Our system builders supply palletizing cells for building materials, glass and drinks, where whole layers are lifted at once. They need a floor-mounted heavy-payload palletizing robot arm; its control cabinet comes separately.

1. Payload 800 kg, gripper included, at a reach of 3,200 mm from the turning axis to the tool's axis.
2. Pallet places stand all round the robot, with no dead sector. At 2.4 m out, the tool's mounting face must work from 0.3 to 2.0 m above the floor. The load is carried level, but must also tilt 10° either way to meet sloping roller tracks.
3. A quarter turn with full load at full reach within 2 s; six cycles a minute over two shifts.
4. Repeatability ±0.3 mm.
5. If power fails, the full load must stay where it is, in any position.
6. Grippers bolt on to ISO 9409-1, 200 mm bolt circle, M12. Their hoses and leads, a bundle of 60 mm, pass through the middle of the mounting.
7. Everything fixed to the floor stays within 1.2 x 1.2 m. The floor takes M24 anchors, grade 8.8.
8. Mass 2,700 kg at most. Cells are moved by fork-lift, with tines 120 mm wide and 50 mm thick.
9. Three-phase 400 V; 5 to 45 °C; dust and water jets. Drives, gearing and electrical equipment to IP65.
10. 300 robots a year, at a manufacturing cost of about 60,000 dollars without the cabinet.
11. The maker is an ordinary machine builder, with turning, milling, gear cutting, sheet work, bending, welding and assembly in reach. Outside suppliers offer castings in the usual metals, forgings, extrusions, plastic and rubber mouldings, printed parts, heat treatment, coating and catalogue components.

## Design

**What 800 kg at 3.2 m does to each joint**

I put the shoulder 500 mm ahead of the turning axis and 875 mm up. A link of 1,250 mm, a forearm of 1,153 mm and a wrist offset of 300 mm make up 3,203 mm with the arm straight. With the arm out level, the payload gives 800 x 9.81 x 2.7 = 21 kN m at the shoulder. The arm itself adds about 12, so the shoulder sees 33 kN m. The elbow sees 11.4 kN m from the payload and about 14 in all.

At 2.4 m out, tool heights of 0.3 to 2.0 m need link angles of 34 to 68° and forearm angles from 61° down to 12° up. The joints cover these with room to spare.

**Level load, but also a tilted one**

The usual palletizer keeps its flange level with parallelogram rods. With 200 mm levers, the payload's 2.35 kN m about the wrist would put about 12 kN in each rod, which is practicable. But such rods hold the load level and nothing else, and the sloping tracks need 10° either way. So the wrist gets its own drive, and the controller keeps it level. That makes five driven axes.

With the load's centre 0.5 m below the flange and tilted 10°, the wrist needs about 3.7 kN m. A 24 N m motor through 213:1 at 80 % gives 4.1.

**Two link arms instead of one**

A single arm would put the whole of the shoulder's peak torque, 39.6 kN m, through one reducer, and would carry the forearm from one side. Twin arms halve the torque per reducer and hold the forearm between them.

Two motors per joint would need two inverters kept in step, so the cost aim decides for one motor. It drives both reducers by a 30 mm through shaft.

Twin reducers can fight each other. Each input gear therefore has four keyways. One keyway step moves the output by 90/292 = 0.31°, so the nearest is at most 0.15° out. That is 0.4 mm at the 145 mm screw radius, and the link's holes have 0.75 mm of play. A tie between the links gets a shim milled to the measured gap.

**Taking weight off the shoulder**

The shoulder's ratio is 292 x 41/29 = 413. Holding 33 kN m would take 80 N m at the motor, against 50 N m at stall for a self-cooled 190 mm servo. A larger motor would break the common size, so the load is balanced instead.

Each side pulls on a 210 mm lever with up to 49 kN at rest. A coil spring whose force rises only from 41 to 49 kN over the 268 mm stroke has a rate of 30 N/mm. It would be preloaded by nearly 1.4 m, and tail pin and shoulder are only 950 mm apart. Hydropneumatic cylinders fit. Oil acts on the rod side of a 60 mm bore with a 30 mm rod: 2,121 mm² at 23.3 MPa gives 49 kN. The pair takes about 20 kN m and leaves the drive 13, or 31 N m at the motor.

A disc bursts at 350 bar. The barrel, 72 mm outside, then sees 35 x (36² + 30²)/(36² - 30²) = 194 MPa of hoop stress in S355.

At the elbow, a cast-steel counterweight takes off about 1.3 kN m. That leaves about 13, and brings the lifting torque from 43 to 39 N m of the motor's 50.

**Turning all the way round**

The turntable runs ±185°, so a fixed stop can't work. A lug on the column pushes a stop that trails 14° either way in a groove on the base, and meets it firmly at about 186°.

Payload and arm have about 11,900 kg m² at full reach, and the motor's rotor counts for some 1,300 more. The peak of 32.4 kN m gives about 140°/s², and top speed is 80°/s. A quarter turn would take 90/80 + 80/140 = 1.7 s if that peak lasted to top speed. But 120 N m at 4,500 rpm is 57 kW, more than 400 V and 75 A can give, so it takes longer. With an empty return every 10 s, the root mean square torque comes to about 12 kN m, against 13.5 at stall; speed and 45 °C lower that.

**Drives that are bought, and shared**

All reducers are bought cycloidal units with their own main bearings; they suit the repeatability and the shock of emergency stops. Turntable, shoulder and elbow share one motor and one pinion. Shoulder and elbow also share the gear housing, motor plate and through-shaft set. The spur gears are hobbed and case-hardened but not ground, which saves an operation and costs some noise. Turntable and flange use hollow reducers with 76 mm cable tubes.

**Castings where shape and stiffness count**

Base, column and links are sand-cast ductile iron. At 300 a year the patterns pay, and hubs, pads, lugs and cable ways come with the casting. Welding each link from plate would mean many joints, then stress relief, before the same milling. At mid-length a link is a box about 279 x 217 mm with walls of 12 to 14 mm. Some 11 kN m of bending there gives less than 20 MPa, so stiffness and castable walls set the section.

Forearm and wrist housing are A356-T6, because every kilogram there loads elbow and shoulder. Steel plates under the tilt reducer's screws spread their load over the aluminium. The castings have draft, cored rooms and 3 mm of stock on machined faces. The paired reducer seats are held to each other.

**Cables, hoses and oil**

Motor leads, data and an oil hose enter by a plate at the rear of the base. The leads pass a clamp and a slack loop, then rise through the turntable's tube; I estimate about 1 m of free lead to take the twist. One conduit runs from the column into the right link, a second from there to the forearm, and a thinner one on to the wrist. The leads of the left link's motors cross inside the tie.

**Assembly and service**

The column, with its reducer, is lowered onto the base and screwed from below while the base stands on a trestle. Shoulder reducers, left link, tie and forearm follow. The right reducers are phased, the through shafts go in, the shim is milled, and the right link goes on. Counterweight, wrist and counterbalances come last. Gear rooms have plugs or couplings for oil, and each axis has a zeroing gauge.

**Check against the brief**

1. Payload: met on paper by each joint's motor, with the load's centre on the flange's axis and up to 0.5 m below it. The reducers' load ratings and life over two shifts aren't shown and must be worked out. Reach: met, 3,201 mm. The elbow stops 5° short of straight, and with a forearm of 1,150 mm the flange's axis would get to 3,198 only.
2. Full circle and working heights: met; the turntable covers 370°. Tilt: met only in the arm's own plane, so sloping tracks must point at the robot. Can the buyer lay them all so? Otherwise the wrist needs a sixth axis, and whether shoulder brake and tilt drive can bear its weight must be checked.
3. Quarter turn: 2 s isn't shown; the time must be worked out from the motor's torque curve. Six cycles a minute: not shown either; the turntable motor's heating at 45 °C must be calculated, and heating of shoulder and elbow motors is to be tested.
4. Repeatability: to be tested.
5. Power failure: met on paper while the counterbalances keep their pressure. The shoulder's brake holds 90 x 413 = 37 kN m against 14, with the load tilted 10° outward. With both empty it faces 34. That is the thinnest margin, and unsure on estimated weights; it must be recalculated from weighed parts, and the brake enlarged if need be. Elbow and tilt brakes have more: 37 against 14, and 7.7 against 3.7.
6. Flange: met, with 11 M12 threads and a dowel hole on 200 mm, and a 76 mm passage for the 60 mm bundle.
7. Floor: met, about 1.02 x 1.02 m of 1.2 x 1.2 over fork brackets and hose coupling, without mating plugs. At 80 kN m of overturning, about twice the static moment, the most loaded of the eight M24 anchors sees just under 40 kN of its 212 kN proof load.
8. Mass: met. My sum of the parts is about 2,430 kg of the 2,700 allowed, and the specification says the same; the first robot must be weighed. The fork windows, 150 x 66 mm, take the 120 x 50 mm tines.
9. Supply: met, 400 V. IP65 is to be tested on motors, plugs, gear rooms and converter box. It is missed at the backs of the base's power and data sockets, which stand in the open base. Water on 400 V can kill, so a sealed box with cable glands must enclose them; it takes room from the leads, whose bends up to their clamp must be checked. Temperature: to be tested; I estimate 324 bar in the cylinders after a fast stroke at 55 °C. That is close to the discs' 350, so their tolerance must be checked lest one burst in service.
10. Volume: castings and shared drives are chosen for 300 a year. Cost: not costed; shared motors and gears, one motor per joint and unground teeth serve it. Quotes must be set against the 60,000 dollars before release.
11. Making: the maker's trades and the listed suppliers cover the main parts; grinding isn't among them, so the tie's shim must be milled.

Still open: the tilt and flange axes have no mechanical stops. An overrun could tip the load or tear the gripper's hoses. So whenever a gripper is on, safety-rated limits in the cabinet's controller must hold the tilt within 12° of level, where it needs 3.8 of its drive's 4.1 kN m, and the flange within 350° either way. The tilt needs buffered stops at its ends as well. The other stops bear the drives' peak torque, but not a full-speed crash, and are renewed after one. They must catch the full load at full speed, at the turntable ½ x 13,200 x 1.4² = 13 kJ plus the drive's push; larger buffers and their seats have to be worked out and crash-tested, with a wider swing of the trailing stop and the elbow's seat set back, so that full circle and reach remain. The column's right rear buffer horn and its zeroing tab are the hardest places to feed in casting, so the first one will be sectioned there.

**Stops and sockets that can't be released yet**

The model that follows has neither the new stops nor the socket box yet. Both hold up its release, and the wrist's limits must be tested before the first load is lifted. The stops' seats must be right, and the buyer's answer on the sloping tracks in hand, before the patterns of base, column, links, forearm and wrist are ordered.

design.py (build123d, millimetres) builds the pieces and their assembly, and ends with product, the parts list, where each made piece names the folder of its shop programs. Its other words: bodies: what moves as one, the first standing still; joins: how the copies of a body hold; joints: a tree, each at 0 in the pose drawn; stops: copies that meet at the end of a range; loops: pins that close a linkage; couples: gears, screws, belts and cables; followers: pushed along until they touch; springs: their two ends; cables: drawn only; order: each copy with the way it comes from, and how far; show: about six seconds of the product at work; stands: false if it is held, hung or bolted down; mounted: what a wall, door or bench holds; pushed: stays until it is moved on; part_of: the larger machine; yearly: how many are made in a year; spec: the ratings, loads, sizes and flows of such a product; drives: what moves each axis; tools: tool points with their payload; tolerances: datums, sizes and fits that matter, by piece. Part 1 of 6:

FILE: design.py
"""Five-axis palletizing robot: 800 kg at 3,200 mm, twin link arms, two hydropneumatic counterbalances. +x is forward, +y the robot's left."""

import math
from bisect import bisect
from functools import cache
from typing import NamedTuple

from build123d import *


class Reducer(NamedTuple):
    """A two-stage cycloidal reducer. Its z = 0 is the seat of the case's flange, and the output faces +z."""
    flange_d: float
    flange_t: float
    pilot_d: float
    depth: float  # of the body behind the seat
    out: float  # height of the carrier's face
    carrier_d: float
    case_pcd: float
    case_m: int
    case_angles: tuple
    carrier_pcd: float
    carrier_m: int
    carrier_angles: tuple
    shaft_d: float  # input shaft, or the cable tube of a hollow one
    reach: float  # height of the input gear's free end
    ratio: int
    hollow: bool = False


class Motor(NamedTuple):
    """An AC servo with brake and resolver. Its z = 0 is the flange's face, and the shaft points to -z."""
    frame: float
    length: float
    flange_t: float
    spigot_d: float
    pcd: float
    m: int
    shaft_d: float
    shaft_l: float
    key: tuple  # width, height, length
    end_m: int
    torque: tuple  # lasting at stall, at peak, and of the brake, N m
    rpm: int  # at most
    power_m: int  # thread of the power socket
    swivel: float = 0  # of its two angled sockets


def spaced(count, first=0):
    return tuple(first + 360 * k / count for k in range(count))


# ---------------------------------------------------------------- axes and pose
A2_X, A2_Z = 500, 875
LINK, FOREARM, WRIST, DROP = 1250, 1153, 300, 265
LINK_ANGLE, FOREARM_ANGLE = 115, 10  # above the horizontal, as drawn
LINK_LIMITS, ELBOW_LIMITS, WRIST_LIMITS = (-10, 130), (-155, -5), (-110, 80)
PAYLOAD = 800

# ---------------------------------------------------------------- foundry and shop
DRAFT, STOCK = 1.5, 3
TEMPER = "T6"  # of the A356 castings, forearm and wrist housing: solution-treated at 540 C, quenched in hot water and aged at 155 C, to a yield of 180 MPa at least
LEAD_IN = 0.8
PILOT_DEPTH, RECESS_DEPTH = 16, 5  # seats of a reducer's case and of its carrier
PITCH = {3: 0.5, 4: 0.7, 5: 0.8, 6: 1, 8: 1.25, 10: 1.5, 12: 1.75, 16: 2, 20: 2.5, 24: 3}
CLEARANCE = {3: 3.4, 4: 4.5, 5: 5.5, 6: 6.6, 8: 9, 10: 11, 12: 13.5, 16: 17.5, 20: 22, 24: 26}
CAP_HEAD = {3: (5.5, 2.5), 4: (7, 3), 5: (8.5, 4), 6: (10, 5), 8: (13, 6), 10: (16, 8), 12: (18, 10), 16: (24, 14), 20: (30, 17)}  # ISO 4762: head, key
SUNK_HEAD = 2.24  # ISO 10642: the head, by the thread
PLUG_M, PLUG_PITCH, PLUG_COLLAR, PLUG_L = 22, 1.5, 27, 14  # DIN 908 oil plugs
GAUGE_M, GAUGE_D, FEELER_D, FEELER_GAP, NOTCH_D = 12, 20, 10, 3, 6  # zeroing cartridges: the gauge pushes the sprung feeler across the gap, and finds the bottom of a notch on the next link
SHORT_FEELER, LONG_FEELER, NOTCH_PIN = 50, 106, (10, 16, 14)  # from a cartridge's seat to its tip; the tilt axis' notch pin: shank, its length, body

# ---------------------------------------------------------------- bought drives
IN_FOURS = tuple(group + 12 * (k - 2.5) for group in spaced(4, 45) for k in range(6))
A1_GEAR = Reducer(544, 100, 472, 30, 135, 430, 512, 16, spaced(18, 10), 370, 20, spaced(24, 7.5), 90, -55, 81, True)
A2_GEAR = Reducer(424, 24, 364, 90, 50, 324, 396, 12, spaced(30, 6), 290, 16, spaced(32), 30, -30, 292)
A3_GEAR = Reducer(372, 22, 324, 90, 50, 292, 350, 10, spaced(30, 6), 260, 16, IN_FOURS, 30, -30, 292)
A4_GEAR = Reducer(300, 20, 252, 80, 65, 224, 278, 10, spaced(30, 6), 198, 12, IN_FOURS, 24, 115, 213)
A5_GEAR = Reducer(280, 68, 236, 20, 85, 184, 262, 8, spaced(24, 7.5), 156, 10, spaced(12, 15), 90, -48, 33, True)
INNER_SCREWS_R, INNER_SCREWS = 120, (50, 62)  # two screws of the shoulder's circle give way to the lever
RING_POCKET = (36, 29, 55)  # between the screws of the turntable's case: width, depth, height
CORD, CORD_GROOVE = 3, (4, 2.3)  # O-rings, and the width and depth of their grooves: 23 % squeeze, 77 % fill
TILT_MOTOR_RING, SPIGOT_RING, HOUSING_RING, TUBE_RING = 136, 72, 92, 85  # bores of the O-rings round the gear rooms
A1_DRAIN_R, A1_DRAIN_ROOM = 78, 32  # the first reducer's drain port, and its hole in the base's deck
# Self-cooled servos on IEC 60072-1 flanges: FF215 with its 180 spigot (8 kW), FF165 with its 130 spigot (4.5 and 3 kW).
BIG_MOTOR = Motor(190, 310, 16, 180, 215, 12, 32, 58, (10, 8, 45), 12, (50, 120, 90), 4500, 40)
A4_MOTOR = Motor(150, 285, 14, 130, 165, 10, 24, 60, (8, 7, 50), 10, (24, 66, 36), 3200, 23, 90)
A5_MOTOR = Motor(150, 208, 14, 130, 165, 10, 24, 60, (8, 7, 50), 10, (14, 42, 21), 3000, 23)
SPIGOT_L, SHOULDER_L, END_COVER_T, EFFICIENCY = 4, 6, 8, 0.8
MOTOR_SEAL_T, MOTOR_SEAL_W = 7.5, 7  # DIN 3760 shaft seals, 40 x 55 and 32 x 47, keep the gear oil out of winding and brake
RESOLVER_M, MOTOR_PLUGS = 23, {23: (26, 62, 15), 40: (46, 96, 24)}  # M23 and M40 plugs: diameter, length, cable way

# ---------------------------------------------------------------- spur stages
MODULE, BACKLASH, GEAR_W, A5_GEAR_W = 2, 0.1, 24, 20
PINION_TEETH, A1_TEETH, SHAFT_TEETH, A5_PINION_TEETH, A5_TEETH = 29, 121, 41, 25, 104
A1_OFFSET = MODULE * (PINION_TEETH + A1_TEETH) / 2
MOTOR_OFFSET = MODULE * (PINION_TEETH + SHAFT_TEETH) / 2
A5_OFFSET = MODULE * (A5_PINION_TEETH + A5_TEETH) / 2
PINION_L, PINION_HUB, PINION_HOLE, A5_PINION_L, A5_PINION_HUB, A5_PINION_HOLE = 53, 48, 66, 80, 42, 62
KEY_STANDS, KEY_ROOM = 3, 3.3  # DIN 6885: the key above its shaft, and the keyway in the hub
SLEEVE_D, SLEEVE_SEAT, WHEEL_BORE, WHEEL_PCD, WHEEL_SCREWS, WHEEL_SINK = 130, 4, 94, 112, spaced(8), 9
TUBE_D, TUBE_BORE, TUBE_COLLAR, TUBE_COLLAR_T, A1_TUBE_L, A5_TUBE_L = A1_GEAR.shaft_d, 76, 100, 6, 258, 201
TUBE_SEAL_D, TUBE_SEAL_W = 110, 12
HOUSING_SPIGOT, HOUSING_FOOT, HOUSING_SCREWS, HOUSING_NECK, HOUSING_Z = 80, (65, 98, 18), (50, 84), 88, (54, 73, 112)  # its foot: half sizes and height; under, floor and top of the chamber
CHAMBER_R, CHAMBER_WALL, MOTOR_PLATE_T, MOTOR_PLATE_SINK, HOUSING_PIN = (47, 36), 27, 30, 16, 8
CHAMBER_SEAL, CHAMBER_SCREWS, SPIGOT_GAP = 5, 16.5, 0.5  # from the chamber's edge to its O-ring and to its screws; under a motor's spigot
PINION_WASHER, END_WASHER = (BIG_MOTOR.end_m, 42, 10), (10, 34, 8)  # screw, diameter, thickness
SHAFT_D, JOURNAL_D, SHAFT_END = A2_GEAR.shaft_d, 25, -314
SHAFT_BEARING, ROLLER_W, ROLLER_TRACK = (52, 15), 18, 31.5  # a 6205 locates the shaft; an NU 2205 under the wheel floats, and bears 3 kN (7.3 at peak) of its C = 39 and C0 = 34
CIRCLIP_T, CIRCLIP_GROOVE, CIRCLIP_SEAT = 2, (55, 2.15), 7  # a DIN 472 ring keeps each outer ring at its shoulder: its groove, and how far the bore runs on past the bearing
CIRCLIP_BACK, CIRCLIP_LUG, CIRCLIP_GAP, CIRCLIP_HOLE = 4.7, 6.7, 7.6, 2.5  # its widths, and the gap and holes for the pliers
SUN_KEYWAYS = spaced(4)  # of twin reducers: the nearest one brings the right carrier within 0.4 mm of its link's holes, which have 0.75 of play
SHAFT_KEYS = {"wheel": (86, 36), "near": (-145, 50), "far": (-260, 100)}  # middle, length

# ---------------------------------------------------------------- base
BASE_TOP, BASE_DECK, BASE_NECK_R, BASE_WALL = 385, 345, 243, 18
BASE_CONE = [(26, 420, 340), (36, 406, 327), (52, 395, 321), (110, 366, 318), (180, 333, 314), (270, 290, 310), (360, 247, 306)]  # height, radius, half width
FOOT_RELIEF, FOOT_TOP = 8, 33
FOOT_QUARTER = [(448, 0, 0), (440, 120, 200), (477, 175, 30), (477, 305, 25), (305, 480, 25), (235, 480, 25), (205, 464, 30), (0, 464, 0)]
FOOT_PAD = [(470, 185, 20), (470, 302, 20), (302, 473, 20), (240, 473, 20), (145, 440, 15), (145, 345, 15), (330, 280, 100), (400, 170, 20)]
FLOOR_BOLTS = [(sx * x, sy * y) for sx in (1, -1) for sy in (1, -1) for x, y in ((430, 275), (270, 435))]
FLOOR_PINS, FLOOR_PIN_D = [(350, 355), (-350, -355)], 20
FLUTE_R, FLUTE_FLOOR, FLUTE_TOP = 36, (314, 185), (276, BASE_TOP)  # key room for the ring screws: axis as (y, z)
HOUSING_REAR, HOUSING_LEAN, HOUSING_HALF, HOUSING_TOP = -500, 4, 210, 358
HATCH_Z, HATCH_W, HATCH_H = 190, 310, 250
PLATE_W, PLATE_H, PLATE_T = 364, 316, 6
TOWER_R, TOWER_ANGLE, TOWER_TOP = (392, 425), 28.5, 487
TRACK_R, TRACK_TOP = 330, 438
STOP_R, STOP_SWING, STOP_PIN_D, STOP_GROOVE_DEPTH, SHOE_W, SHOE_ARC, SHOE_PIN = 358, 14, 32, 20, 36, 7, 24  # trailing stop
STOP_PLATE_T, STOP_SCREWS = 20, [-24, -8, 8, 24]
BOSS_X, BOSS_W, BOSS_END, BOSS_TOP = 163, 62, 462, 78
FORK_Y, FORK_SCREW_PITCH, FORK_T, FORK_BEND = 412, 50, 15, 30
FORK_X, FORK_TOE, FORK_TOP, FORK_W, FORK_FOOT_W, FORK_SHOULDER = 237, 140, 257, 200, 96, 140
FORK_WINDOW, FORK_WINDOW_Z = (150, 66), 200
RELIEF_D, DECK_HOLES_PCD = 206, 150  # under the carrier
POWER_SOCKETS, POWER_FLANGE, POWER_CUT_OUT, POWER_SCREWS = [(s * 45, 55) for s in (1, -1)], (45, 142), (36, 112), (32, 130)  # heavy-duty connectors, size 24 B
DATA_SOCKET, DATA_THREAD, EARTH_BOLT, HOSE_COUPLING = (-80, -70), 20, (80, -100), (0, -105)
SLEEVE_OF_STOP, STOP_COLLAR, A1_NOTCH_ANGLE = (50, 42), (42, 4), 204

# ---------------------------------------------------------------- column
COLUMN_SEAT = BASE_TOP - RECESS_DEPTH + A1_GEAR.out
COLUMN_WALL, COLUMN_FLOOR, A1_MOTOR_Z = 15, (599, 618), 625
COLUMN_ROWS = [(-482, 838, 912, 203), (-445, 786, 950, 205), (-400, 750, 967, 205), (-270, 655, 977, 205), (-190, 603, 982, 205), (-90, 574, 988, 205),
               (170, 556, 1005, 205), (240, 552, 1009, 166), (310, 552, 1010, 106), (390, 578, 1004, 96), (480, 606, 990, 96)]  # x, bottom, top, half width
NECK = [(A1_GEAR.flange_d / 2, 562), (200, 650)]  # radius, height
DECK_Z, DECK_SLOPE, DECK_END = 985, 3.6, 236
COVER_X, COVER_HALF, COVER_T = (-372, 222), 210, 5
COVER_SCREWS = [(x, s * 182) for x in (-350, -170, 10, 160) for s in (1, -1)]
OPENING_X, OPENING_HALF = (-325, 200), 150
VENTS, VENT_D = [(-282, s * y) for y in (14, 42, 70, 98) for s in (1, -1)], 11  # of the motor room; the casting is screwed down there for milling
WEB_T, WEB_BORE, WEB_PCD, WEB_HOLE = 16, 110, 220, 9  # the wall between two reducers, and its oil holes
HUB_R, HUB_Y = 215, 105
NOSE_ROWS = [(60, 566, 600, 168), (170, 548, 606, 196), (250, 540, 606, 196), (322, 540, 610, 190), (400, 568, 630, 186), (470, 590, 642, 184), (545, 592, 646, 184), (612, 602, 668, 184), (644, 634, 674, 184)]
NOSE_HALF = NOSE_ROWS[-1][3]
NOSE_ROOM = [(230, 620, 0), (230, 800, 0), (295, 772, 30), (348, 700, 60), (444, 660, 60), (578, 668, 14), (578, 622, 14), (440, 616, 60), (350, 588, 60), (300, 578, 30), (248, 586, 14)]  # x, z
SADDLE, SADDLE_HALF = [(440, 632, 0), (596, 650, 0), (606, 700, 0), (440, 700, 0)], 98  # joins the nose to the hub: x, z
DRAIN_AT, DRAIN_RIB = (A2_X + 5, -30, 594), 48  # the shoulder's drain is drilled up a solid rib in the nose's room
BUFFER_R, BUFFER_ANGLES, BUFFER_Y, BUFFER = 252, (-58, 128), 155, (50, 40, 10)  # at both ends of the shoulder's range; diameter, length, stud
HORN, HORN_HALF = [(224, 14, 5), (282, 14, 5), (282, 56, 16), (246, 124, 10), (210, 86, 6)], 181  # carries the rear buffers: along and behind their radius
HORN_ROOM = [(212, 36, 10), (263, 36, 10), (261, 54, 20), (232, 112, 30), (232, 160, 0), (185, 160, 0), (194, 90, 60)]
HUB_TAB, HUB_GAUGE = (514, 582, 1070, 1140), (256, 76)  # the shoulder's zeroing tab: x and z from and to; radius and angle of its cartridge
TAIL_X, TAIL_R, TAIL_Y = -450, 70, 278
CONDUIT_HOLE, CONDUIT_HOLE_D = (247, 666), 104
COLUMN_HOLES = [(93, 909), (144, 909)]
COLUMN_PAD, COLUMN_PAD_Y, COLUMN_GAUGE, TAB_Z = (-48, 610), 268, (-210, -258), (541, 560)
NECK_TABS, NECK_TAB_T = [(40, 185, -268), (-60, -190, 266)], 11  # from x, to x, y
TAIL_PADS = [(-240, 772), (-375, 790), (-305, 735), (-205, 672)]
LUG_X, LUG_HALF, LUG_BOTTOM, FINGER_END, FINGER_T, FINGER_HALF = (275, 318), 66, 452, 384, 28, 24
LUG_SCREWS, LUG_M = [(297, s * 24) for s in (1, -1)], 20
LUG_DOWELS, LUG_DOWEL = [(297, s * 48) for s in (1, -1)], (16, 50)  # each takes 73 kN of shear at the drive's peak, and leaves the screws the prying
BOX_X, BOX_HALF, BOX_TOP, BOX_FLOOR, BOX_WALL, LID_T = (60, 208), 98, 1066, 1012, 8, 4
BOX_SCREWS, BOX_HOLES, BOX_HOLE_D = [(x, s * 70) for x in (84, 172) for s in (1, -1)], [(87, s * 24) for s in (1, -1)], 32
BOX_SOCKETS, BOX_SOCKET_Z = (105, 150), 1044
BOX_CORNER_R, LID_CORD, GROMMET_PCD = 22, 3.5, 16  # the lid's sponge cord is squeezed 34 %; each grommet seals three leads
BOARD_INLET, BOARD_RESOLVERS, BOARD_SERVICE = (-30, 50), [(-30, y) for y in (30, 6, -18, -42)] + [(-8, -24)], [(-14, -66), (0, -66)]  # sockets on the board
BOARD_AT, BOARD, BOARD_HOLES, STANDOFF_L = (148, 0), (96, 150, 1.6), [(sx * 43, sy * 56) for sx in (1, -1) for sy in (1, -1)], 10

# ---------------------------------------------------------------- link arms (the left one; x along the link, z toward its back)
LINK_PARTING, LINK_WALL = 232, 14
FOOT_R, HEAD_R, FOOT_POCKET_R, HEAD_POCKET_R = 181, 160, 161, 146
FOOT_FACE = HUB_Y + A2_GEAR.out - RECESS_DEPTH
ELBOW_Y = 135
HEAD_FACE = ELBOW_Y + A3_GEAR.out - RECESS_DEPTH
FOOT_FLOOR, HEAD_FLOOR = FOOT_FACE + 40, HEAD_FACE + 40
# x, front, back, inner face, outer face, bevel at the front, bevel at the back, crown
LINK_ROWS = [(-FOOT_R, 0, 0, 166, 254, 0, 0, 0.3), (0, -FOOT_R, FOOT_R, 166, 312, 2, 2, 0.5), (90, -178, 166, 174, 364, 6, 4, 2), (180, -174, 146, 190, 398, 18, 10, 5),
             (300, -167, 131, 204, 410, 28, 16, 8), (450, -158, 130, 206, 420, 32, 19, 10), (600, -149, 130, 206, 423, 34, 20, 10), (830, -134, 130, 206, 404, 40, 20, 10),
             (1000, -133, 133, 206, 364, 44, 20, 8), (1100, -142, 143, 202, 326, 26, 12, 4), (1180, -155, 155, 196, 294, 6, 4, 1), (LINK, -HEAD_R, HEAD_R, 194, 272, 1, 1, 0.5),
             (LINK + HEAD_R, 0, 0, 194, 248, 0, 0, 0.3)]
LEVER, LEVER_R, LEVER_Y = 210, 76, (216, 395)
LEVER_ROWS = [(0, LEVER - LEVER_R, LEVER + LEVER_R), (45, 130, 274), (100, 112, 238), (150, 74, 202), (200, 44, 171), (280, 36, 134), (350, 36, 108)]  # x, front, back
BALANCER_Y, FORK_GAP, FORK_R = 318, 76, 72
PORTS = [((140, 215), 296, (96, 104)), ((1040, 1125), 266, (62, 96))]  # cable ways through the pocket walls: from and to, y, size
TIE_X, TIE_Y, TIE_D, TIE_WALL, TIE_FLANGE_D, TIE_FLANGE_T, TIE_PCD, TIE_SCREWS = 355, 196, 80, 5, 140, 14, 114, spaced(6)  # cross tie and cable duct
BIG_PAD, SMALL_PAD = [(-30, 22, 5), (10, 15, 5), (25, -24, 5), (-20, -13, 5)], [(-21, 17, 4), (10, 14, 4), (18, -18, 4), (-15, -12, 4)]
PAD_SPREAD = 36
LINK_PADS = [(454, BIG_PAD, 1, 427, 12), (832, BIG_PAD, -1, 412, 12)]  # x, outline, the way it points, top, thread
RIGHT_PADS = [(669, SMALL_PAD, 1, 427, 8), (738, SMALL_PAD, -1, 421, 8)]
DIAMOND_X, DIAMOND_Y, BAR_PADS = 590, 429, [(283, 402), (1000, 372)]
BAR_RECESS, BACKING_SLOPE = (30, 64, 10), 30  # the lower bar pad is sunk: half sizes and corner; the wall steps in behind it
STOP_RIDGE_R, STOP_RIDGE_ANGLES, STOP_RIDGE_Y = (224, 279), (-40, -9), 128  # on the inner face, flush with the front edge; its ends cover the shoulder's buffers
FOOT_LUG, HEAD_LUG, FLOOR_DISCS = (-122, 204), (-99, 182), (104, 112)  # angle and reach; radii of the raised middles of the right link's hubs
FOOT_LUG_Y = (205, 244)  # its inner and outer face
HEAD_GAUGE_R, FOOT_NOTCH_Y = 221, LONG_FEELER + FEELER_GAP  # the shoulder's notch meets its feeler with the links upright
HEAD_STOP_R, HEAD_STOP_ANGLES, HEAD_STOP_Y = (195, 244), (256, 275), 148  # behind the left link's zeroing lug; it meets the forearm's buffer when the arm is stretched
ELBOW_BUFFER, ELBOW_BUFFER_Y = (903, -5), STOP_RIDGE_Y
ELBOW_PIN_D, ELBOW_PIN_SEAT, ELBOW_SLEEVE, ELBOW_BOSS_D = 56, 70, (80, 66), 88  # the stop of the folded elbow, at 330 MPa under the drive's peak
BULKHEAD_HOLES, BULKHEAD_HOLE_D = [(286, s * 62) for s in (1, -1)], 64  # y and z, in the wall that backs that stop
OVAL_L, OVAL_W, OVAL_END_R, OVAL_T, OVAL_ANGLE, OVAL_SCREWS = 124, 74, 24, 8, -27, (16, 47)
OVAL_GAP = 0.5  # under the cap, whose outer screws, at 15 N m, clamp pin, bearing and spacer to the inner cheek
A2_MOTOR_ANGLE, A3_MOTOR_ANGLE = 225, 45

# ---------------------------------------------------------------- forearm and counterweight
ARM_PARTING, ARM_WALL, ELBOW_R, TIP_R, TIP_FACE = -72, 12, 205, 156, -20
# x, bottom, top, right side, left side, height of the crease on the right and on the left
ARM_ROWS = [(-ELBOW_R, 0, 0, -126, 126, 200, 200), (0, -ELBOW_R, ELBOW_R, -128, 128, 200, 200), (150, -170, 206, -141, 128, 190, 190), (300, -108, 201, -160, 119, 170, 178),
            (450, -55, 192, -177, 92, 144, 156), (600, -26, 182, -193, 42, 116, 118), (750, -20, 172, -208, -12, 88, 68), (900, -42, 163, -221, -42, 60, 20),
            (1000, -92, 160, -219, -40, 30, -10), (1075, -137, 158, -211, -32, -20, -40), (FOREARM, -TIP_R, TIP_R, -203, -28, -70, -60), (FOREARM + TIP_R, 0, 0, -186, -28, -70, -60)]
REAR_WINDOW = [(322, -8, 52), (322, 124, 52), (452, 100, 110), (506, 50, 15), (440, 2, 110)]
FRONT_WINDOW = [(945, -2, 32), (945, 84, 32), (850, 82, 80), (806, 58, 13), (860, 18, 90)]
TIP_RECESS, TIP_RECESS_Y = [(958, 42, 10), (1133, -62, 110), (1229, -52, 62), (1229, 104, 66), (1088, 98, 200)], -130
TIP_PLUGS = [((FOREARM, 126), -172, 74), ((FOREARM, -98), -199, 42), ((FOREARM - 2, 58), TIP_RECESS_Y + 1, 26)]  # place, seat, depth
ARM_PADS = [([(-24, -48, 5), (10, -42, 5), (28, 48, 5), (-10, 34, 5)], (588, 49), -198, [(0, -15), (0, 15)]),
            ([(-36, 20, 5), (-22, -20, 5), (42, -16, 5), (22, 18, 5)], (917, 45), -226, [(-15, 0), (15, 0)]),
            ([(-40, -15, 5), (42, -15, 5), (34, 16, 5), (-40, 16, 5)], (407, 130), -180, [(-15, 0), (15, 0)])]  # outline, place, top, holes
ARM_CLAMP, ARM_CLAMP_Y = (290, 148), -166
PEGS, PEG_D = [(-45, 232), (335, 224)], 44  # x, top
ELBOW_PORT_Y = -25  # the elbow's filler and drain open between the right reducer and the web
ARM_BOSS_ANGLE, ARM_NOTCH_Y = 13, 144
ARM_BUFFER_R, ARM_BUFFER_ANGLE, ARM_BUFFER_Y, ARM_BUFFER = 220, 255, 169, (40, 30, 8)  # stop of the stretched elbow
ARM_HORN, ARM_HORN_Y = [(194, -7, 7), (249, -7, 7), (246, -58, 20), (165, -113, 7), (184, -60, 0)], 190  # carries it: along and behind its radius
ARM_RIB_FOOT, ARM_RIB_LEAN, ARM_RIB = (301, -103), 22, (16, 120)  # a cross rib backs the wall where the folded elbow's stop strikes it: thickness and height
ELBOW_SUMP, ELBOW_SUMP_Y = (140, 188, 229, 277), (-70, 92)  # cored under the horn: radii and angles
TIP_GAUGE_R, TIP_GAUGE_ANGLE, TIP_GAUGE_Y = 162, -47, -118
TIP_SCOOP, TIP_SCOOP_R = (1190, -238, 4), 60  # lets the conduit out of the recess
WEIGHT_R, WEIGHT_ANGLES, WEIGHT_JOINT, WEIGHT_LUG = 248, (172.5, 190, 207.5), -76, (290, -24)  # screw circle; joint face; the lug's radius and left face
WEIGHT_PARTING, WEIGHT_HALF, WEIGHT_HOLE, WEIGHT_HOLE_D = -95, 190, (-358, -40), 80
WEIGHT_BLOCK = [(-552, -142, 8), (-556, 292, 10), (-676, 292, 36), (-728, 110, 700), (-722, -100, 40)]
WEIGHT_NECK = [(-150, -160, 0), (-150, 58, 0), (-400, 58, 500), (-540, 96, 60), (-556, 190, 0), (-640, 190, 0), (-640, -110, 0), (-546, -142, 200), (-400, -160, 600)]
WEIGHT_PLAN = [(-140, -140, 0), (-440, -120, 220), (-552, -180, 0), (-700, -180, 0), (-700, 150, 0), (-564, 150, 0), (-556, -70, 34), (-420, -48, 300), (-140, -50, 0)]

# ---------------------------------------------------------------- wrist (about the tilt axis)
FLANGE_D, FLANGE_T, FLANGE_PCD, FLANGE_M, FLANGE_PILOT, FLANGE_PILOT_DEPTH = 250, 25, 200, 12, 125, 8  # ISO 9409-1-200-11-M12
WRIST_FACE = TIP_FACE + A4_GEAR.out - RECESS_DEPTH
WRIST_FLOOR, A4_MOTOR_Y, CHEEK_R, CHEEK_POCKET_R, CHEEK_WEB = 84, 102, 125, 112, (56, 68)
RING_R, RING_Z, A5_MOTOR_Z, GEAR_ROOM_TOP = 144, (A5_GEAR.out - RECESS_DEPTH + FLANGE_T - DROP, -70), -30, -88
CHEEK_ROWS = [(-CHEEK_R, 0, 0, 100), (0, -CHEEK_R, CHEEK_R, 112), (70, -138, 100, 126), (140, -150, 26, 136), (205, -156, -42, 138), (270, -156, -66, 132)]  # x, bottom, top, outer face
SEAT_HALF, SEAT_END, SEAT_BOTTOM = 80, 208, -112
WRIST_DRAIN, CHANNEL_Y, CHANNEL_D = (92, 124, -106), 100, 22  # the flange's gear room drains there when the wrist is tilted up
WRIST_CLAMP, WRIST_CLAMP_Y, WRIST_PAD = (249, -90), -148, (366, -102)
WRIST_LEVEL_Z, WRIST_GAUGE_Z, NOTCH_PIN_ANGLE = -122, -54, -50
PRESSURE_R, PRESSURE_ANGLE, PRESSURE_T = (88, 110), 36, 5  # steel plates under the tilt axis' carrier screws: 200 MPa on the aluminium at 63 kN a screw

# ---------------------------------------------------------------- counterbalances (along the cylinder from the tail's pin
# Oil on the rod's side pulls: 195 bar and 41 kN with the links upright, 233 bar and 49 kN at rest after the whole stroke of 268. The pair takes 20 of the shoulder's 33 kN m, and leaves the drive 13 at most.
# A fast stroke gives 278 bar at 20 C and 324 at 55 C. A disc bursts at the 350 that every part bears, and the pressure is read at the fill valve.
PRECHARGE, MOST_BAR = 175, 350
PIN_D, PIN_COLLAR, PIN_SEAT, EYE_BEARING, EYE_GRIP = 50, 60, 70, (80, 40), 0.05
TAIL_EYE, TAIL_RECESS, TAIL_CAP_D, TAIL_CAP_SCREWS, BARREL_SEAT = (154, 76), 118, 116, 13, 64
BARREL_D, BARREL_BORE, BARREL_END, BREATHER_X = 72, 60, 448, 80
HEAD_M, FINE_PITCH, HEAD_THREAD_L, HEAD_NOSE_L, RELIEF_L, HEAD_NUT = 65, 1.5, 26, 44, 5, (85, 12)
HEAD_STEPS, PORT_X, PORT_D, GLAND_X, GALLERY_D = ((86, 484), (100, 540), (84, 556)), 512, 12, 520, 44  # diameters and their ends
ROD_D, ROD_M, ROD_BACK, ROD_THREAD_L, PISTON_L, PISTON_THREAD_L, SEAL_H, SEAL_T, SEAL_GROOVE, SEAL_SEAT = 30, 22, 660, 27, 50, 36, 7, 5, 8, 10
PISTON_SKIRT, PISTON_HUB = 20, 40  # the hub runs into the head's gallery, and the skirt stays clear of the head with the buffers flat
ROD_FLATS, PISTON_PIN_HOLES = (27, 22), (38, 6)  # for a spanner: across and long; for a pin spanner: apart and diameter
GUIDE_BUSH, ROD_RING, HEAD_RING = (34, 20), 25, 55  # the rod's bush; bores of the O-rings in piston and head
BACK_UP_T, SCARF = 1.4, (0.3, 45)  # a split PTFE ring shuts the gap on the dry side of each of these O-rings; width and angle of its cut
ROD_EYE_D, ROD_EYE_NECK, CUFF_RING = 124, (80, 50), (64, 18)
CUFF_LIP_D = 70  # it runs between the lever's cast cheeks when the links lean back
PIPE_D, PIPE_BLOCK_D, PIPE_ROOT, PIPE_FLAT = 30, 44, 44, 18
UPPER_PORTS, UPPER_END, LOWER_PORTS, LOWER_END = [(108, -1)], 134, [(115, -1), (150, 1)], 176  # distance from the axis, and the way each looks
ACCUMULATOR, NIPPLE_M, NIPPLE_L, END_PLUG_M = (130, 155), 18, 12, 14
BELLOWS_D, BELLOWS_FOLDS, BAND_W = (122, 88), 12, 9
FOLD_DEPTH = 16  # the folds open over the whole stroke

# ---------------------------------------------------------------- harness
CONDUITS, CLAMP_PLATE_T, CLAMP_RISE = (54, 48, 48, 28), 8, 13  # at each clamp, from shoulder to wrist; their bores are 47, 41 and 25
MAIN_LEAD, WRIST_LEAD, SIGNAL_LEAD, EARTH_LEAD, HOSE_D = 19, 11, 8, 5, 18  # 4 x 10 and 4 x 1.5 mm2, each with its brake pair; resolver or data; 10 mm2; oil hose
CLAMP_SCREWS, CLAMP_SEAT, CLAMP_EARTH = [(-15, 0), (15, 0)], (-28, 46), (-31, 2)  # on a clamp plate: its two screws, the clamp and the earth screw
BASE_EARTH, COLUMN_EARTH = (-130, -55), (45, -72)
LOOP_R, LOOP_Z, LOOP_TURN, LOOP_PACKING = 76, (74, 290), -20, 0.64  # the slack loop after the base's clamp: its bends, bottom and top, its plane, and how much closer than in the tube its leads lie
COLUMN_CLAMP, COLUMN_CLAMP_TURN, COLUMN_CLAMP_LEAN = (213, -60, 674), -69, 10  # the clamp in which the shoulder's conduit ends; its stud leans toward the deck's opening
CLAMP_BOSS = (24, 55, 6)  # cast under each of these two clamps: diameter, length and draft


# ================================================================ ways of drawing
UP, DOWN, LEFT, RIGHT = (0, 0, 1), (0, 0, -1), (0, 1, 0), (0, -1, 0)
SIDES, QUARTERS = (1, -1), [(1, 1), (-1, 1), (-1, -1), (1, -1)]
ON_FLOOR = (Align.CENTER, Align.CENTER, Align.MIN)
LEAN = math.tan(math.radians(DRAFT))


def polar(radius, angle, centre=(0, 0)):
    return centre[0] + radius * math.cos(math.radians(angle)), centre[1] + radius * math.sin(math.radians(angle))


def side(y):
    """The plane across the robot at y, drawn on in x and z; its normal points to the right."""
    return Plane.XZ.offset(-y)


def level(z):
    return Plane.XY.offset(z)


def facing(at, way, x=(1, 0, 0)):
    return Plane(origin=at, x_dir=x, z_dir=way).location


def about_y(y, pcd, angles, centre=(0, 0)):
    return [(x, y, z) for x, z in (polar(pcd / 2, a, centre) for a in angles)]


def about_z(z, pcd, angles, centre=(0, 0)):
    return [(*polar(pcd / 2, a, centre), z) for a in angles]


def outline(corners):
    """A face through corners (x, y, radius); a radius that doesn't fit is made as large as it can be."""
    points, spans = [Vector(c[0], c[1]) for c in corners], []
    ways = [(b - a).normalized() for a, b in zip(points, points[1:] + points[:1])]
    halves = [math.radians(ways[k - 1].get_angle(ways[k])) / 2 for k in range(len(points))]
    backs = [c[2] * math.tan(h) for c, h in zip(corners, halves)]
    room = [min(1, (points[k] - points[k - 1]).length / max(backs[k] + backs[k - 1], 1e-9)) for k in range(len(points))]
    for k, p in enumerate(points):
        back = backs[k] * min(room[k], room[(k + 1) % len(points)])
        spans.append((p - ways[k - 1] * back, p + ways[k] * back))
    edges = []
    for k, (a, b) in enumerate(spans):
        if (a - spans[k - 1][1]).length > 1e-6:
            edges.append(Edge.make_line(spans[k - 1][1], a))
        if (b - a).length > 1e-6:
            edges.append(Edge.make_tangent_arc(a, ways[k - 1], b))
    face = Face(Wire(edges))
    return face if face.normal_at().Z > 0 else -face


def panel(x0, x1, y0, y1, radius):
    return outline([(x0, y0, radius), (x1, y0, radius), (x1, y1, radius), (x0, y1, radius)])


def disc(radius, centre=(0, 0)):
    return Pos(*centre) * Face(Wire.make_circle(radius))


def sector(inner, outer, start, end, radius):
    """Part of a ring, with round corners."""
    arcs = [Edge.make_three_point_arc(*(polar(r, a) for a in (start, (start + end) / 2, end))) for r in (inner, outer)]
    face = Face(Wire([*arcs, *(Edge.make_line(polar(inner, a), polar(outer, a)) for a in (start, end))]))
    face = face.fillet_2d(radius, face.vertices())
    return face if face.normal_at().Z > 0 else -face


def inset(face, by):
    """The outline of lines and arcs round a face, moved inward."""
    edges = face.outer_wire().order_edges()
    hand = math.copysign(1, sum((e @ t).cross(e % t).Z * e.length for e in edges for t in (0.2, 0.5, 0.8)))
    inward = lambda edge, t: Vector(0, 0, hand).cross(edge % t)
    corners = [edge @ 0 + (inward(edge, 0) + inward(last, 1)) * (by / (1 + inward(edge, 0).dot(inward(last, 1)))) for last, edge in zip(edges[-1:] + edges[:-1], edges)]
    return Wire([Edge.make_line(a, b) if edge.geom_type == GeomType.LINE else Edge.make_three_point_arc(a, edge @ 0.5 + inward(edge, 0.5) * by, b)
                 for edge, a, b in zip(edges, corners, corners[1:] + corners[:1])])


def drafted(face, plane, *lengths, draft=DRAFT):
    """The face raised from the plane by each length, tapering as it goes."""
    ends = [plane.offset(length) * inset(face, abs(length) * math.tan(math.radians(draft))) for length in lengths]
    return Solid.make_loft([ends[0], plane * inset(face, 0), *ends[1:]], ruled=True)


def spun(profile, at=(0, 0, 0), way=UP):
    """A solid of revolution from corners (radius, height), along way."""
    face = Plane.XZ * Face(Wire.make_polygon([Vector(*p) for p in profile]))
    return Plane(origin=at, z_dir=way).location * Solid.revolve(face, 360, Axis.Z)


def boss(at, way, d, height, draft=DRAFT):
    """A round boss of diameter d at its top, which lies at 'at' and looks along way."""
    return spun([(0, 0), (d / 2, 0), (d / 2 + height * math.tan(math.radians(draft)), -height), (0, -height)], at, way)


def finger(at, way, d, length):
    """A stub of a core that reaches into a heavy place."""
    return spun([(0, 0), (d / 2, 0), (d / 2, length - d / 5), (0.3 * d, length), (0, length)], at, way)


def eased(rows, x):
    """The row at x, on curves that pass through the given rows and never overshoot them."""
    k = min(max(bisect([r[0] for r in rows], x) - 1, 0), len(rows) - 2)
    h = rows[k + 1][0] - rows[k][0]
    t, out = (x - rows[k][0]) / h, [x]
    for i in range(1, len(rows[0])):
        rates = [(b[i] - a[i]) / (b[0] - a[0]) for a, b in zip(rows, rows[1:])]
        slopes = [rates[0], *(2 * p * q / (p + q) if p * q > 0 else 0 for p, q in zip(rates, rates[1:])), rates[-1]]
        out.append((1 + 2 * t) * (1 - t) ** 2 * rows[k][i] + t * (1 - t) ** 2 * h * slopes[k] + t * t * (3 - 2 * t) * rows[k + 1][i] + t * t * (t - 1) * h * slopes[k + 1])
    return out


def stations(rows, start=0, end=0, step=42):
    """Rows at even steps, each with the draft that its section needs. start, end: the radius of a round end about y; columns 1 and 2 are bottom and top."""
    inner = rows[bool(start):len(rows) - bool(end)]
    first, last = inner[0], inner[-1]
    count = round((last[0] - first[0]) / step)
    out = []
    for k in range(count + 1):
        x = first[0] + (last[0] - first[0]) * k / count
        out.append([*eased(inner, x)[:3], *eased(rows, x)[3:], LEAN])
    for radius, row, way in ((start, first, -1), (end, last, 1)):
        steps = max(round(radius * 1.45 / step), 5) if radius else 0
        for k in range(1, steps + 1):
            reach, half = polar(radius, 90 - 83 * k / steps)
            middle, x = (row[1] + row[2]) / 2, row[0] + way * reach
            out.append([x, middle - half, middle + half, *eased(rows, x)[3:], LEAN * min(radius / half, 4)])
    return sorted(out)


def section(x, corners):
    """The outline across a casting at x, through corners (y, z, setback); a corner with a setback is rounded."""
    points, spans, edges = [Vector(x, y, z) for y, z, _ in corners], [], []
    for k, p in enumerate(points):
        near = points[k - 1] - p, points[(k + 1) % len(points)] - p
        spans.append([p + v * min(corners[k][2] / v.length, 0.45) for v in near])
    for k, (a, b) in enumerate(spans):
        edges.append(Edge.make_line(spans[k - 1][1], a))
        if corners[k][2]:
            edges.append(Edge.make_bezier(a, points[k], b))
    return Wire(edges)


# ---------------------------------------------------------------- what the mill cuts; 'way' points out of the metal
class Holes(NamedTuple):
    at: list  # mouths
    way: tuple
    d: float  # 0 for a spot face alone
    depth: float  # of the full diameter, or of the thread
    kind: str = "drill"  # or tap, ream
    seat: tuple = ()  # spot face or counterbore: diameter, and height above the mouth
    pitch: float = 0
    sink: float = 0  # diameter of a countersink
    deep: float = 0  # depth of the drilled hole, where it isn't the usual one
    point: float = 140  # the drill's angle
    lift: float = 0  # how far a curved or slanted face rises above the mouth

    @property
    def lead(self):
        return self.pitch or PITCH[self.d]

    @property
    def drill(self):
        """Diameter and depth of the drilled hole."""
        if self.kind == "tap":
            return round(self.d - self.lead + 1e-6, 1), self.deep or self.depth + 3 * self.lead
        return (self.d - 0.3, self.deep or self.depth + 1) if self.kind == "ream" else (self.d, self.depth)

    def cutters(self):
        if not self.d:
            return [place * Solid.make_cylinder(self.seat[0] / 2, self.seat[1]) for place in self.places()]
        r, (core, deep) = self.d / 2, self.drill
        profile = [(0, self.seat[1]), (self.seat[0] / 2, self.seat[1]), (self.seat[0] / 2, 0)] if self.seat else [(0, self.lift)]
        profile += [(self.sink / 2, 0), (r, r - self.sink / 2)] if self.sink else [(r, self.lift)]
        profile += [(r, -self.depth), (core / 2, -self.depth)] if core != self.d else []
        profile += [(core / 2, -deep), (0, -deep - core / 2 / math.tan(math.radians(self.point / 2)))]
        tool = spun(profile)
        return [tool.moved(place) for place in self.places()]

    def places(self, lift=0):
        return [Plane(origin=p, z_dir=self.way).offset(lift).location for p in self.at]


class Round(NamedTuple):
    at: tuple  # middle of the floor
    way: tuple
    d: float
    height: float
    inner: float = 0  # diameter inside which nothing is cut
    fit: bool = False  # an H7 seat, with a lead-in

    def cutters(self):
        r = self.d / 2
        wall = [(r, self.height - LEAD_IN), (r + LEAD_IN, self.height)] if self.fit else [(r, self.height)]
        return [spun([(self.inner / 2, 0), (r, 0), *wall, (self.inner / 2, self.height)], self.at, self.way)]


class Pocket(NamedTuple):
    floor: Plane
    face: Face
    height: float

    @property
    def way(self):
        return tuple(self.floor.z_dir)

    def cutters(self):
        return [Solid.extrude(self.floor * self.face, self.floor.z_dir * self.height)]


class Groove(NamedTuple):
    """The groove of a face seal, along the outline of a face."""
    mouth: Plane
    face: Face
    depth: float = CORD_GROOVE[1]

    def cutters(self):
        outer, inner = (Face(self.face.outer_wire().offset_2d(s * CORD_GROOVE[0] / 2)) for s in SIDES)
        return [Solid.extrude(self.mouth.offset(-self.depth) * (outer - inner).face(), self.mouth.z_dir * (self.depth + 1))]

    def middle(self):
        """Where its seal lies."""
        return self.mouth.offset(CORD_GROOVE[1] / 2 - self.depth).location


def ring_groove(at, way, bore, gap=0):
    """gap: between this face and the one that presses the O-ring."""
    return Groove(Plane(origin=at, z_dir=way), disc((bore + CORD) / 2), CORD_GROOVE[1] - gap)


def earth_thread(at, way, stock=0, depth=10):
    return Holes([at], way, 6, depth, "tap", (20, stock) if stock else ())


def stud_thread(seat):
    """For a conduit clamp that stands on a cast boss."""
    return Holes([tuple(seat.origin)], tuple(seat.z_dir), 8, CLAMP_PLATE_T + 3, "tap")


def machine(*groups):
    """Takes the cuts out of the piece that is being built."""
    cuts = [cut for group in groups for cut in group.values()]
    for holes in (False, True):
        tools = [tool for cut in cuts if isinstance(cut, Holes) == holes for tool in cut.cutters()]
        if tools:
            add(tools, mode=Mode.SUBTRACT, clean=False)


def oil_plug(at, way, stock, deep, depth=PLUG_L + 3, point=140):
    return Holes(at, way, PLUG_M, depth, "tap", (PLUG_COLLAR + 3, stock) if stock else (), PLUG_PITCH, deep=deep, point=point)


def gauge_thread(at, way, stock, through):
    """For a zeroing cartridge, whose feeler goes right through."""
    return Holes([at], way, GAUGE_M, 16, "tap", (GAUGE_D + 2, stock) if stock else (), deep=through + 1)


def notch(at, way, lift=0):
    """The cone that a feeler drops into."""
    return Holes([at], way, NOTCH_D, 0.5, point=118, lift=lift)


def motor_seat(motor, at, pinion_d, depth):
    """An upright motor's pilot, with an O-ring under its spigot and the hole for its pinion."""
    x, y, z = at
    floor = (x, y, z - SPIGOT_L - SPIGOT_GAP)
    return {"motor spigot": Round(floor, UP, motor.spigot_d, SPIGOT_L + SPIGOT_GAP, fit=True), "O-ring groove": ring_groove(floor, UP, SPIGOT_RING, SPIGOT_GAP),
            "pinion hole": Round((x, y, z - depth), UP, pinion_d, depth - SPIGOT_L)}


def buffer_seat(centre, radius, angle, hand, y, buffer):
    """Where a buffer stands; its middle lies on the radius, and it looks to higher angles if hand is 1."""
    (x, z), (u, w) = polar(-buffer[1] / 2, angle + 90 * hand, polar(radius, angle, centre)), polar(1, angle + 90 * hand)
    return (x, y, z), (u, 0, w)


def buffer_face(seat, buffer, end):
    """Its flat, milled from the side; the casting ends at |y| = end."""
    ((x, y, z), way), r = seat, buffer[0] / 2
    s = math.copysign(1, y)
    return Pocket(Plane(origin=(x, y - s * (r + 4), z), x_dir=way, z_dir=(0, s, 0)), panel(0, 30, -r - 15, r + 15, 11), end - abs(y) + r + 5)


def buffer_thread(seats, buffer):
    return Holes([at for at, _ in seats], seats[0][1], buffer[2], 2 * buffer[2] + 4, "tap")


def corners(x, y):
    return [(sx * x, sy * y) for sx, sy in QUARTERS]


def square(motor, centre=(0, 0), turn=0):
    return [polar(motor.pcd / 2, 45 + turn + 90 * k, centre) for k in range(4)]


def clamp_pad(place, depth=14):
    """The spot face and the two threads under a clamp plate."""
    return {"clamp pad": Pocket(place, panel(-42, 42, -26, 26, 12), STOCK + 1),
            "clamp threads": Holes([tuple(place.from_local_coords(p)) for p in CLAMP_SCREWS], tuple(place.z_dir), 8, depth, "tap")}


# ---------------------------------------------------------------- what the lathe cuts, about z
def stepped(start, *steps, edge=LEAD_IN, hand=1):
    """Corners (radius, height) of steps (diameter, end) from start upward, with every outer edge chamfered; hand is -1 in a bore."""
    corners = []
    for k, (d, end) in enumerate(steps):
        r, sizes = d / 2, [None, *(s[0] for s in steps), None]
        first, last = (other is None or hand * (d - other) > 2 * edge for other in (sizes[k], sizes[k + 2]))
        corners += [(r - hand * edge, start), (r, start + edge)] if first else [(r, start)]
        corners += [(r, end - edge), (r - hand * edge, end)] if last else [(r, end)]
        start = end
    return corners


def bored(start, *steps, edge=LEAD_IN):
    return stepped(start, *steps, edge=edge, hand=-1)


def cord_groove(d, start, back_up=0):
    """For an O-ring on a shaft that enters a bore of diameter d, and for a back-up ring of that thickness."""
    return d - 2 * CORD_GROOVE[1], d, start, start + CORD_GROOVE[0] + back_up


class Turned(NamedTuple):
    outside: list
    inside: list = ()
    grooves: list = ()  # floor diameter, mouth diameter, from, to

    def section(self):
        axis = [(0, self.outside[0][1]), (0, self.outside[-1][1])]
        face = Face(Wire.make_polygon([Vector(*p) for p in [*self.outside, *(self.inside or axis)[::-1]]]))
        for floor, mouth, z0, z1 in self.grooves:
            face -= panel(*sorted((floor / 2, mouth / 2 + math.copysign(1, mouth - floor))), z0, z1, 0)
        return Plane.XZ * face


# ================================================================ base
HATCH = Plane(origin=(HOUSING_REAR + HATCH_Z * math.tan(math.radians(HOUSING_LEAN)), 0, HATCH_Z), x_dir=RIGHT, z_dir=(-math.cos(math.radians(HOUSING_LEAN)), 0, math.sin(math.radians(HOUSING_LEAN))))
PLATE_SCREWS = [(sx * (PLATE_W / 2 - 12), y * (PLATE_H / 2 - 12)) for sx in (1, -1) for y in (-1, 0, 1)]


def arc_slot(width, half_angle):
    """A round-ended piece of the trailing stop's circle."""
    with BuildSketch() as slot:
        SlotArc(Edge.make_three_point_arc(*(polar(STOP_R, 180 + k * half_angle) for k in (-1, 0, 1))), width)
    return slot.face()


LOOP_AT = Rot(0, 0, LOOP_TURN)
BASE_CLAMP_AT = Plane(LOOP_AT * facing((-3 * LOOP_R, 0, LOOP_Z[1] + CLAMP_RISE + CONDUITS[1] / 2), DOWN))
BASE_UNDER = {
    "foot pads": Pocket(Plane(origin=(0, 0, 0), z_dir=DOWN), disc(600), STOCK + 1),
    "locating holes": Holes([(*p, 0) for p in FLOOR_PINS], DOWN, FLOOR_PIN_D, FOOT_TOP + 2, "ream"),
    "carrier screw seats": Holes(about_z(BASE_DECK, A1_GEAR.carrier_pcd, A1_GEAR.carrier_angles), DOWN, 0, 0, seat=(34, STOCK + 1)),
    "earth thread": earth_thread((*BASE_EARTH, BASE_DECK), DOWN, STOCK + 1),
    "clamp thread": stud_thread(BASE_CLAMP_AT),
}

BASE_ABOVE = {
    "top face": Round((0, 0, BASE_TOP), UP, 2 * BASE_NECK_R + 10, STOCK + 1, RELIEF_D - 16),
    "carrier seat": Round((0, 0, BASE_TOP - RECESS_DEPTH), UP, A1_GEAR.carrier_d, RECESS_DEPTH, RELIEF_D - 16, True),
    "room for the drain plug": Round((-A1_DRAIN_R, 0, BASE_DECK - STOCK - 1), UP, A1_DRAIN_ROOM, BASE_TOP - RECESS_DEPTH - BASE_DECK + STOCK),
    "clamping holes": Holes(about_z(BASE_TOP - RECESS_DEPTH - 3, DECK_HOLES_PCD, spaced(8, 22.5)), UP, WEB_HOLE, 37),
    "carrier screw holes": Holes(about_z(BASE_TOP - RECESS_DEPTH, A1_GEAR.carrier_pcd, A1_GEAR.carrier_angles), UP, CLEARANCE[20], 37),
    "tower top": Pocket(level(TOWER_TOP), sector(TOWER_R[0] - 12, TOWER_R[1] + 12, 178 - TOWER_ANGLE, 182 + TOWER_ANGLE, 12), STOCK + 1),
    "stop groove": Pocket(level(TRACK_TOP - STOP_GROOVE_DEPTH), arc_slot(SHOE_W, STOP_SWING + SHOE_ARC), STOP_GROOVE_DEPTH + 1),
    "stop plate threads": Holes(about_z(TOWER_TOP, sum(TOWER_R), [180 + a for a in STOP_SCREWS]), UP, 12, 24, "tap"),
    **{f"bracket seat {k + 1}": Pocket(level(BOSS_TOP), panel(*sorted((sx * (BOSS_X - 44), sx * (BOSS_X + 44))), *sorted((sy * (FORK_Y - 56), sy * (BOSS_END + 14))), 11), STOCK + 1)
       for k, (sx, sy) in enumerate(QUARTERS)},
    "bracket threads": Holes([(sx * BOSS_X, sy * FORK_Y + k * FORK_SCREW_PITCH / 2, BOSS_TOP) for sx, sy in QUARTERS for k in (1, -1)], UP, 16, 30, "tap"),
    "floor bolt holes": Holes([(*p, FOOT_TOP - 2) for p in FLOOR_BOLTS], UP, 25, FOOT_TOP, seat=(48, 3)),
}
BASE_REAR = {"connector plate threads": Holes([tuple(HATCH.from_local_coords(p)) for p in PLATE_SCREWS], tuple(HATCH.z_dir), 6, 16, "tap")}


def base_cone(rows, wall=0):
    """A cone whose flanks are flattened to let the forks pass."""
    rings = []
    for k in range(13):
        z, r, half = eased(rows, rows[0][0] + (rows[-1][0] - rows[0][0]) * (k / 12) ** 1.6)
        reach = [((r - wall) ** -24 + (abs(math.sin(math.radians(a))) / (half - wall)) ** 24) ** (-1 / 24) for a in range(180, 540, 10)]
        rings.append(Wire([Edge.make_spline([Vector(*polar(d, 180 + 10 * i), z) for i, d in enumerate(reach)], periodic=True, parameters=list(range(37)))]))
    return Solid.make_loft(rings)


def flutes(extra=0):
    floor, top = Vector(0, *FLUTE_FLOOR), Vector(0, *FLUTE_TOP)
    r = FLUTE_R + extra
    one = spun([(0, -extra), (r - 8, -extra), (r, 8 - extra), (r, 260), (0, 260)], floor, top - floor)
    return [one, Rot(0, 0, 180) * one]


def housing(wall, bottom, top):
    ends = [level(z) * panel(HOUSING_REAR + wall + z * math.tan(math.radians(HOUSING_LEAN)), -120, *(s * (HOUSING_HALF - wall - z * LEAN * 0.7) for s in (-1, 1)), 24 - wall / 2).outer_wire() for z in (bottom, top)]
    return Solid.make_loft(ends)


@cache
def base_outside():
    foot = [(sx * x, sy * y, r) for k, (sx, sy) in enumerate(QUARTERS) for x, y, r in FOOT_QUARTER[1:-1][::-1 if k % 2 else 1]]
    with BuildPart() as base:
        add(drafted(outline(foot), level(FOOT_RELIEF), FOOT_TOP - FOOT_RELIEF))
        add([drafted(outline([(sx * x, sy * y, r) for x, y, r in FOOT_PAD]), level(FOOT_RELIEF), -FOOT_RELIEF - STOCK) for sx, sy in QUARTERS])
        add([drafted(panel(*sorted((sx * (BOSS_X - BOSS_W / 2), sx * (BOSS_X + BOSS_W / 2))), *sorted((sy * (FORK_Y - 50), sy * BOSS_END)), 10), level(FOOT_TOP - 2), BOSS_TOP + STOCK + 2 - FOOT_TOP, draft=2)
             for sx, sy in QUARTERS])
        add(base_cone(BASE_CONE))
        add(boss((0, 0, BASE_TOP + STOCK), UP, 2 * BASE_NECK_R - 2, 40))
        add(housing(0, FOOT_RELIEF, HOUSING_TOP))
        add(drafted(sector(TOWER_R[0] - 3, TOWER_R[1] + 3, 180 - TOWER_ANGLE, 180 + TOWER_ANGLE, 10), level(HOUSING_TOP - 4), TOWER_TOP + STOCK + 4 - HOUSING_TOP, draft=1.2))
        add(drafted(sector(TRACK_R, TOWER_R[0] + 14, 181 - TOWER_ANGLE, 179 + TOWER_ANGLE, 10), level(HOUSING_TOP - 4), TRACK_TOP + 4 - HOUSING_TOP))
        add([*flutes(), boss((0, 0, BASE_TOP - RECESS_DEPTH - 3), DOWN, RELIEF_D, 20)], mode=Mode.SUBTRACT)
    return base.part


@cache
def base_room():
    """The hollow under the deck and in the connection housing, with the hatch and the cable hole."""
    with BuildPart() as room:
        add(base_cone([(-20, *BASE_CONE[2][1:]), *BASE_CONE[2:]], BASE_WALL + 2))
        add(flutes(BASE_WALL - 2), mode=Mode.SUBTRACT)
        add(housing(14, FOOT_TOP - 6, BASE_DECK + 20))
        split(bisect_by=level(BASE_DECK - STOCK), keep=Keep.BOTTOM)
        extrude(level(BASE_DECK - 10) * sector(TRACK_R + 18, TOWER_R[1] - 18, 156, 204, 12), 58)  # under the stop's track
        extrude(HATCH.offset(5) * panel(-HATCH_W / 2, HATCH_W / 2, -HATCH_H / 2, HATCH_H / 2, 25), -30)
        add(boss((0, 0, BASE_TOP + 10), UP, TUBE_BORE + 4, 70))
        add(boss(BASE_CLAMP_AT.origin, DOWN, *CLAMP_BOSS), mode=Mode.SUBTRACT)
    return room.part


def make_base():
    with BuildPart() as base:
        add(base_outside())
        add(base_room(), mode=Mode.SUBTRACT)
        machine(BASE_UNDER, BASE_ABOVE, BASE_REAR)
    return base.part


# ================================================================ column
A2 = (A2_X, A2_Z)
DECK = Plane(origin=(0, 0, DECK_Z), x_dir=(math.cos(math.radians(DECK_SLOPE)), 0, math.sin(math.radians(DECK_SLOPE))), z_dir=(-math.sin(math.radians(DECK_SLOPE)), 0, math.cos(math.radians(DECK_SLOPE))))
COLUMN_CLAMP_AT = Plane(Pos(*COLUMN_CLAMP) * Rot(0, 0, COLUMN_CLAMP_TURN) * Rot(COLUMN_CLAMP_LEAN, 0, 0)).offset(-CLAMP_RISE - CONDUITS[0] / 2)
BUFFER_SEATS = {end: {s: buffer_seat(A2, BUFFER_R, angle, hand, s * BUFFER_Y, BUFFER) for s in SIDES} for end, angle, hand in zip(("front", "rear"), BUFFER_ANGLES, SIDES)}
HUB_GAUGE_AT, HUB_GAUGE_END = about_y(0, 2 * HUB_GAUGE[0], HUB_GAUGE[1:], A2)[0], LONG_FEELER - 4
COLUMN_TAB = [(-40, -200, 0), (-40, -268, 60), (-228, -TAIL_Y - STOCK, 14), (-236, -120, 0)]


def case_seat(gear, centre, y, way):
    """Face, pilot bore and threads for the case of a reducer."""
    x, z = centre
    return {"case face": Round((x, y, z), way, gear.flange_d + 20, STOCK + 1, gear.pilot_d - 30),
            "case pilot": Round((x, y - way[1] * PILOT_DEPTH, z), way, gear.pilot_d, PILOT_DEPTH, gear.pilot_d - 44, True),
            "case threads": Holes(about_y(y, gear.case_pcd, gear.case_angles, centre), way, gear.case_m, 2 * gear.case_m + 3, "tap")}


def oil_holes(centre):
    return Holes(about_y(WEB_T / 2, WEB_PCD, spaced(6), centre), LEFT, WEB_HOLE, WEB_T + 2)


def low_oil_hole(gear, centre):
    return Holes([(centre[0], WEB_T / 2, centre[1] - gear.pilot_d / 2 + 14)], LEFT, WEB_HOLE, WEB_T + 2)


COLUMN_UNDER = {
    "ring face": Round((0, 0, COLUMN_SEAT), DOWN, A1_GEAR.flange_d + 6, STOCK + 1, A1_GEAR.pilot_d - 20),
    "stop lug seat": Round((LUG_SCREWS[0][0] - 6, 0, COLUMN_SEAT), DOWN, 2 * LUG_HALF + 36, STOCK + 1),
    "case pilot": Round((0, 0, COLUMN_SEAT + PILOT_DEPTH), DOWN, A1_GEAR.pilot_d, PILOT_DEPTH, A1_GEAR.pilot_d - 44, True),
    "case threads": Holes(about_z(COLUMN_SEAT, A1_GEAR.case_pcd, A1_GEAR.case_angles), DOWN, 16, 34, "tap"),
    "stop lug threads": Holes([(*p, COLUMN_SEAT) for p in LUG_SCREWS], DOWN, LUG_M, 32, "tap"),
    "stop lug dowels": Holes([(*p, COLUMN_SEAT) for p in LUG_DOWELS], DOWN, LUG_DOWEL[0], LUG_DOWEL[1] / 2 + 1, "ream", deep=LUG_DOWEL[1] / 2 + 1.5, point=118),
    "shoulder drain": Holes([DRAIN_AT], DOWN, NIPPLE_M, 16, "tap", (30, 12), 1.5, deep=108),
    "vents": Holes([(*p, 660) for p in VENTS], DOWN, VENT_D, 50),
}
COLUMN_INSIDE = {
    "motor seat": Pocket(level(A1_MOTOR_Z), panel(-A1_OFFSET - 99, 72, -99, 99, 20), STOCK + 1),
    **motor_seat(BIG_MOTOR, (-A1_OFFSET, 0, A1_MOTOR_Z), PINION_HOLE, A1_MOTOR_Z - COLUMN_FLOOR[0] + 2),
    "tube hole": Round((0, 0, COLUMN_FLOOR[0] - 4), UP, TUBE_D + 4, A1_MOTOR_Z - COLUMN_FLOOR[0] + 4),
    "seal seat": Round((0, 0, A1_MOTOR_Z - TUBE_SEAL_W - 2), UP, TUBE_SEAL_D, TUBE_SEAL_W + 2, fit=True),
    "motor threads": Holes([(*p, A1_MOTOR_Z) for p in square(BIG_MOTOR, (-A1_OFFSET, 0))], UP, 12, 17, "tap", deep=20),  # blind, over the gear room
    "earth thread": earth_thread((*COLUMN_EARTH, A1_MOTOR_Z), UP),
    "oil filler": oil_plug([(40, 110, COLUMN_FLOOR[1] - 1)], UP, 12, 28),
}
COLUMN_DECK = {
    "cover seat": Pocket(DECK, panel(-440, DECK_END, -222, 222, 11), 16),
    "cover threads": Holes([tuple(DECK.from_local_coords(p)) for p in COVER_SCREWS], tuple(DECK.z_dir), 6, 13, "tap"),
    "shoulder filler": oil_plug([tuple(Vector(A2_X, 32, A2_Z) + DECK.z_dir * (HUB_R - 1))], tuple(DECK.z_dir), 6, 42),
}
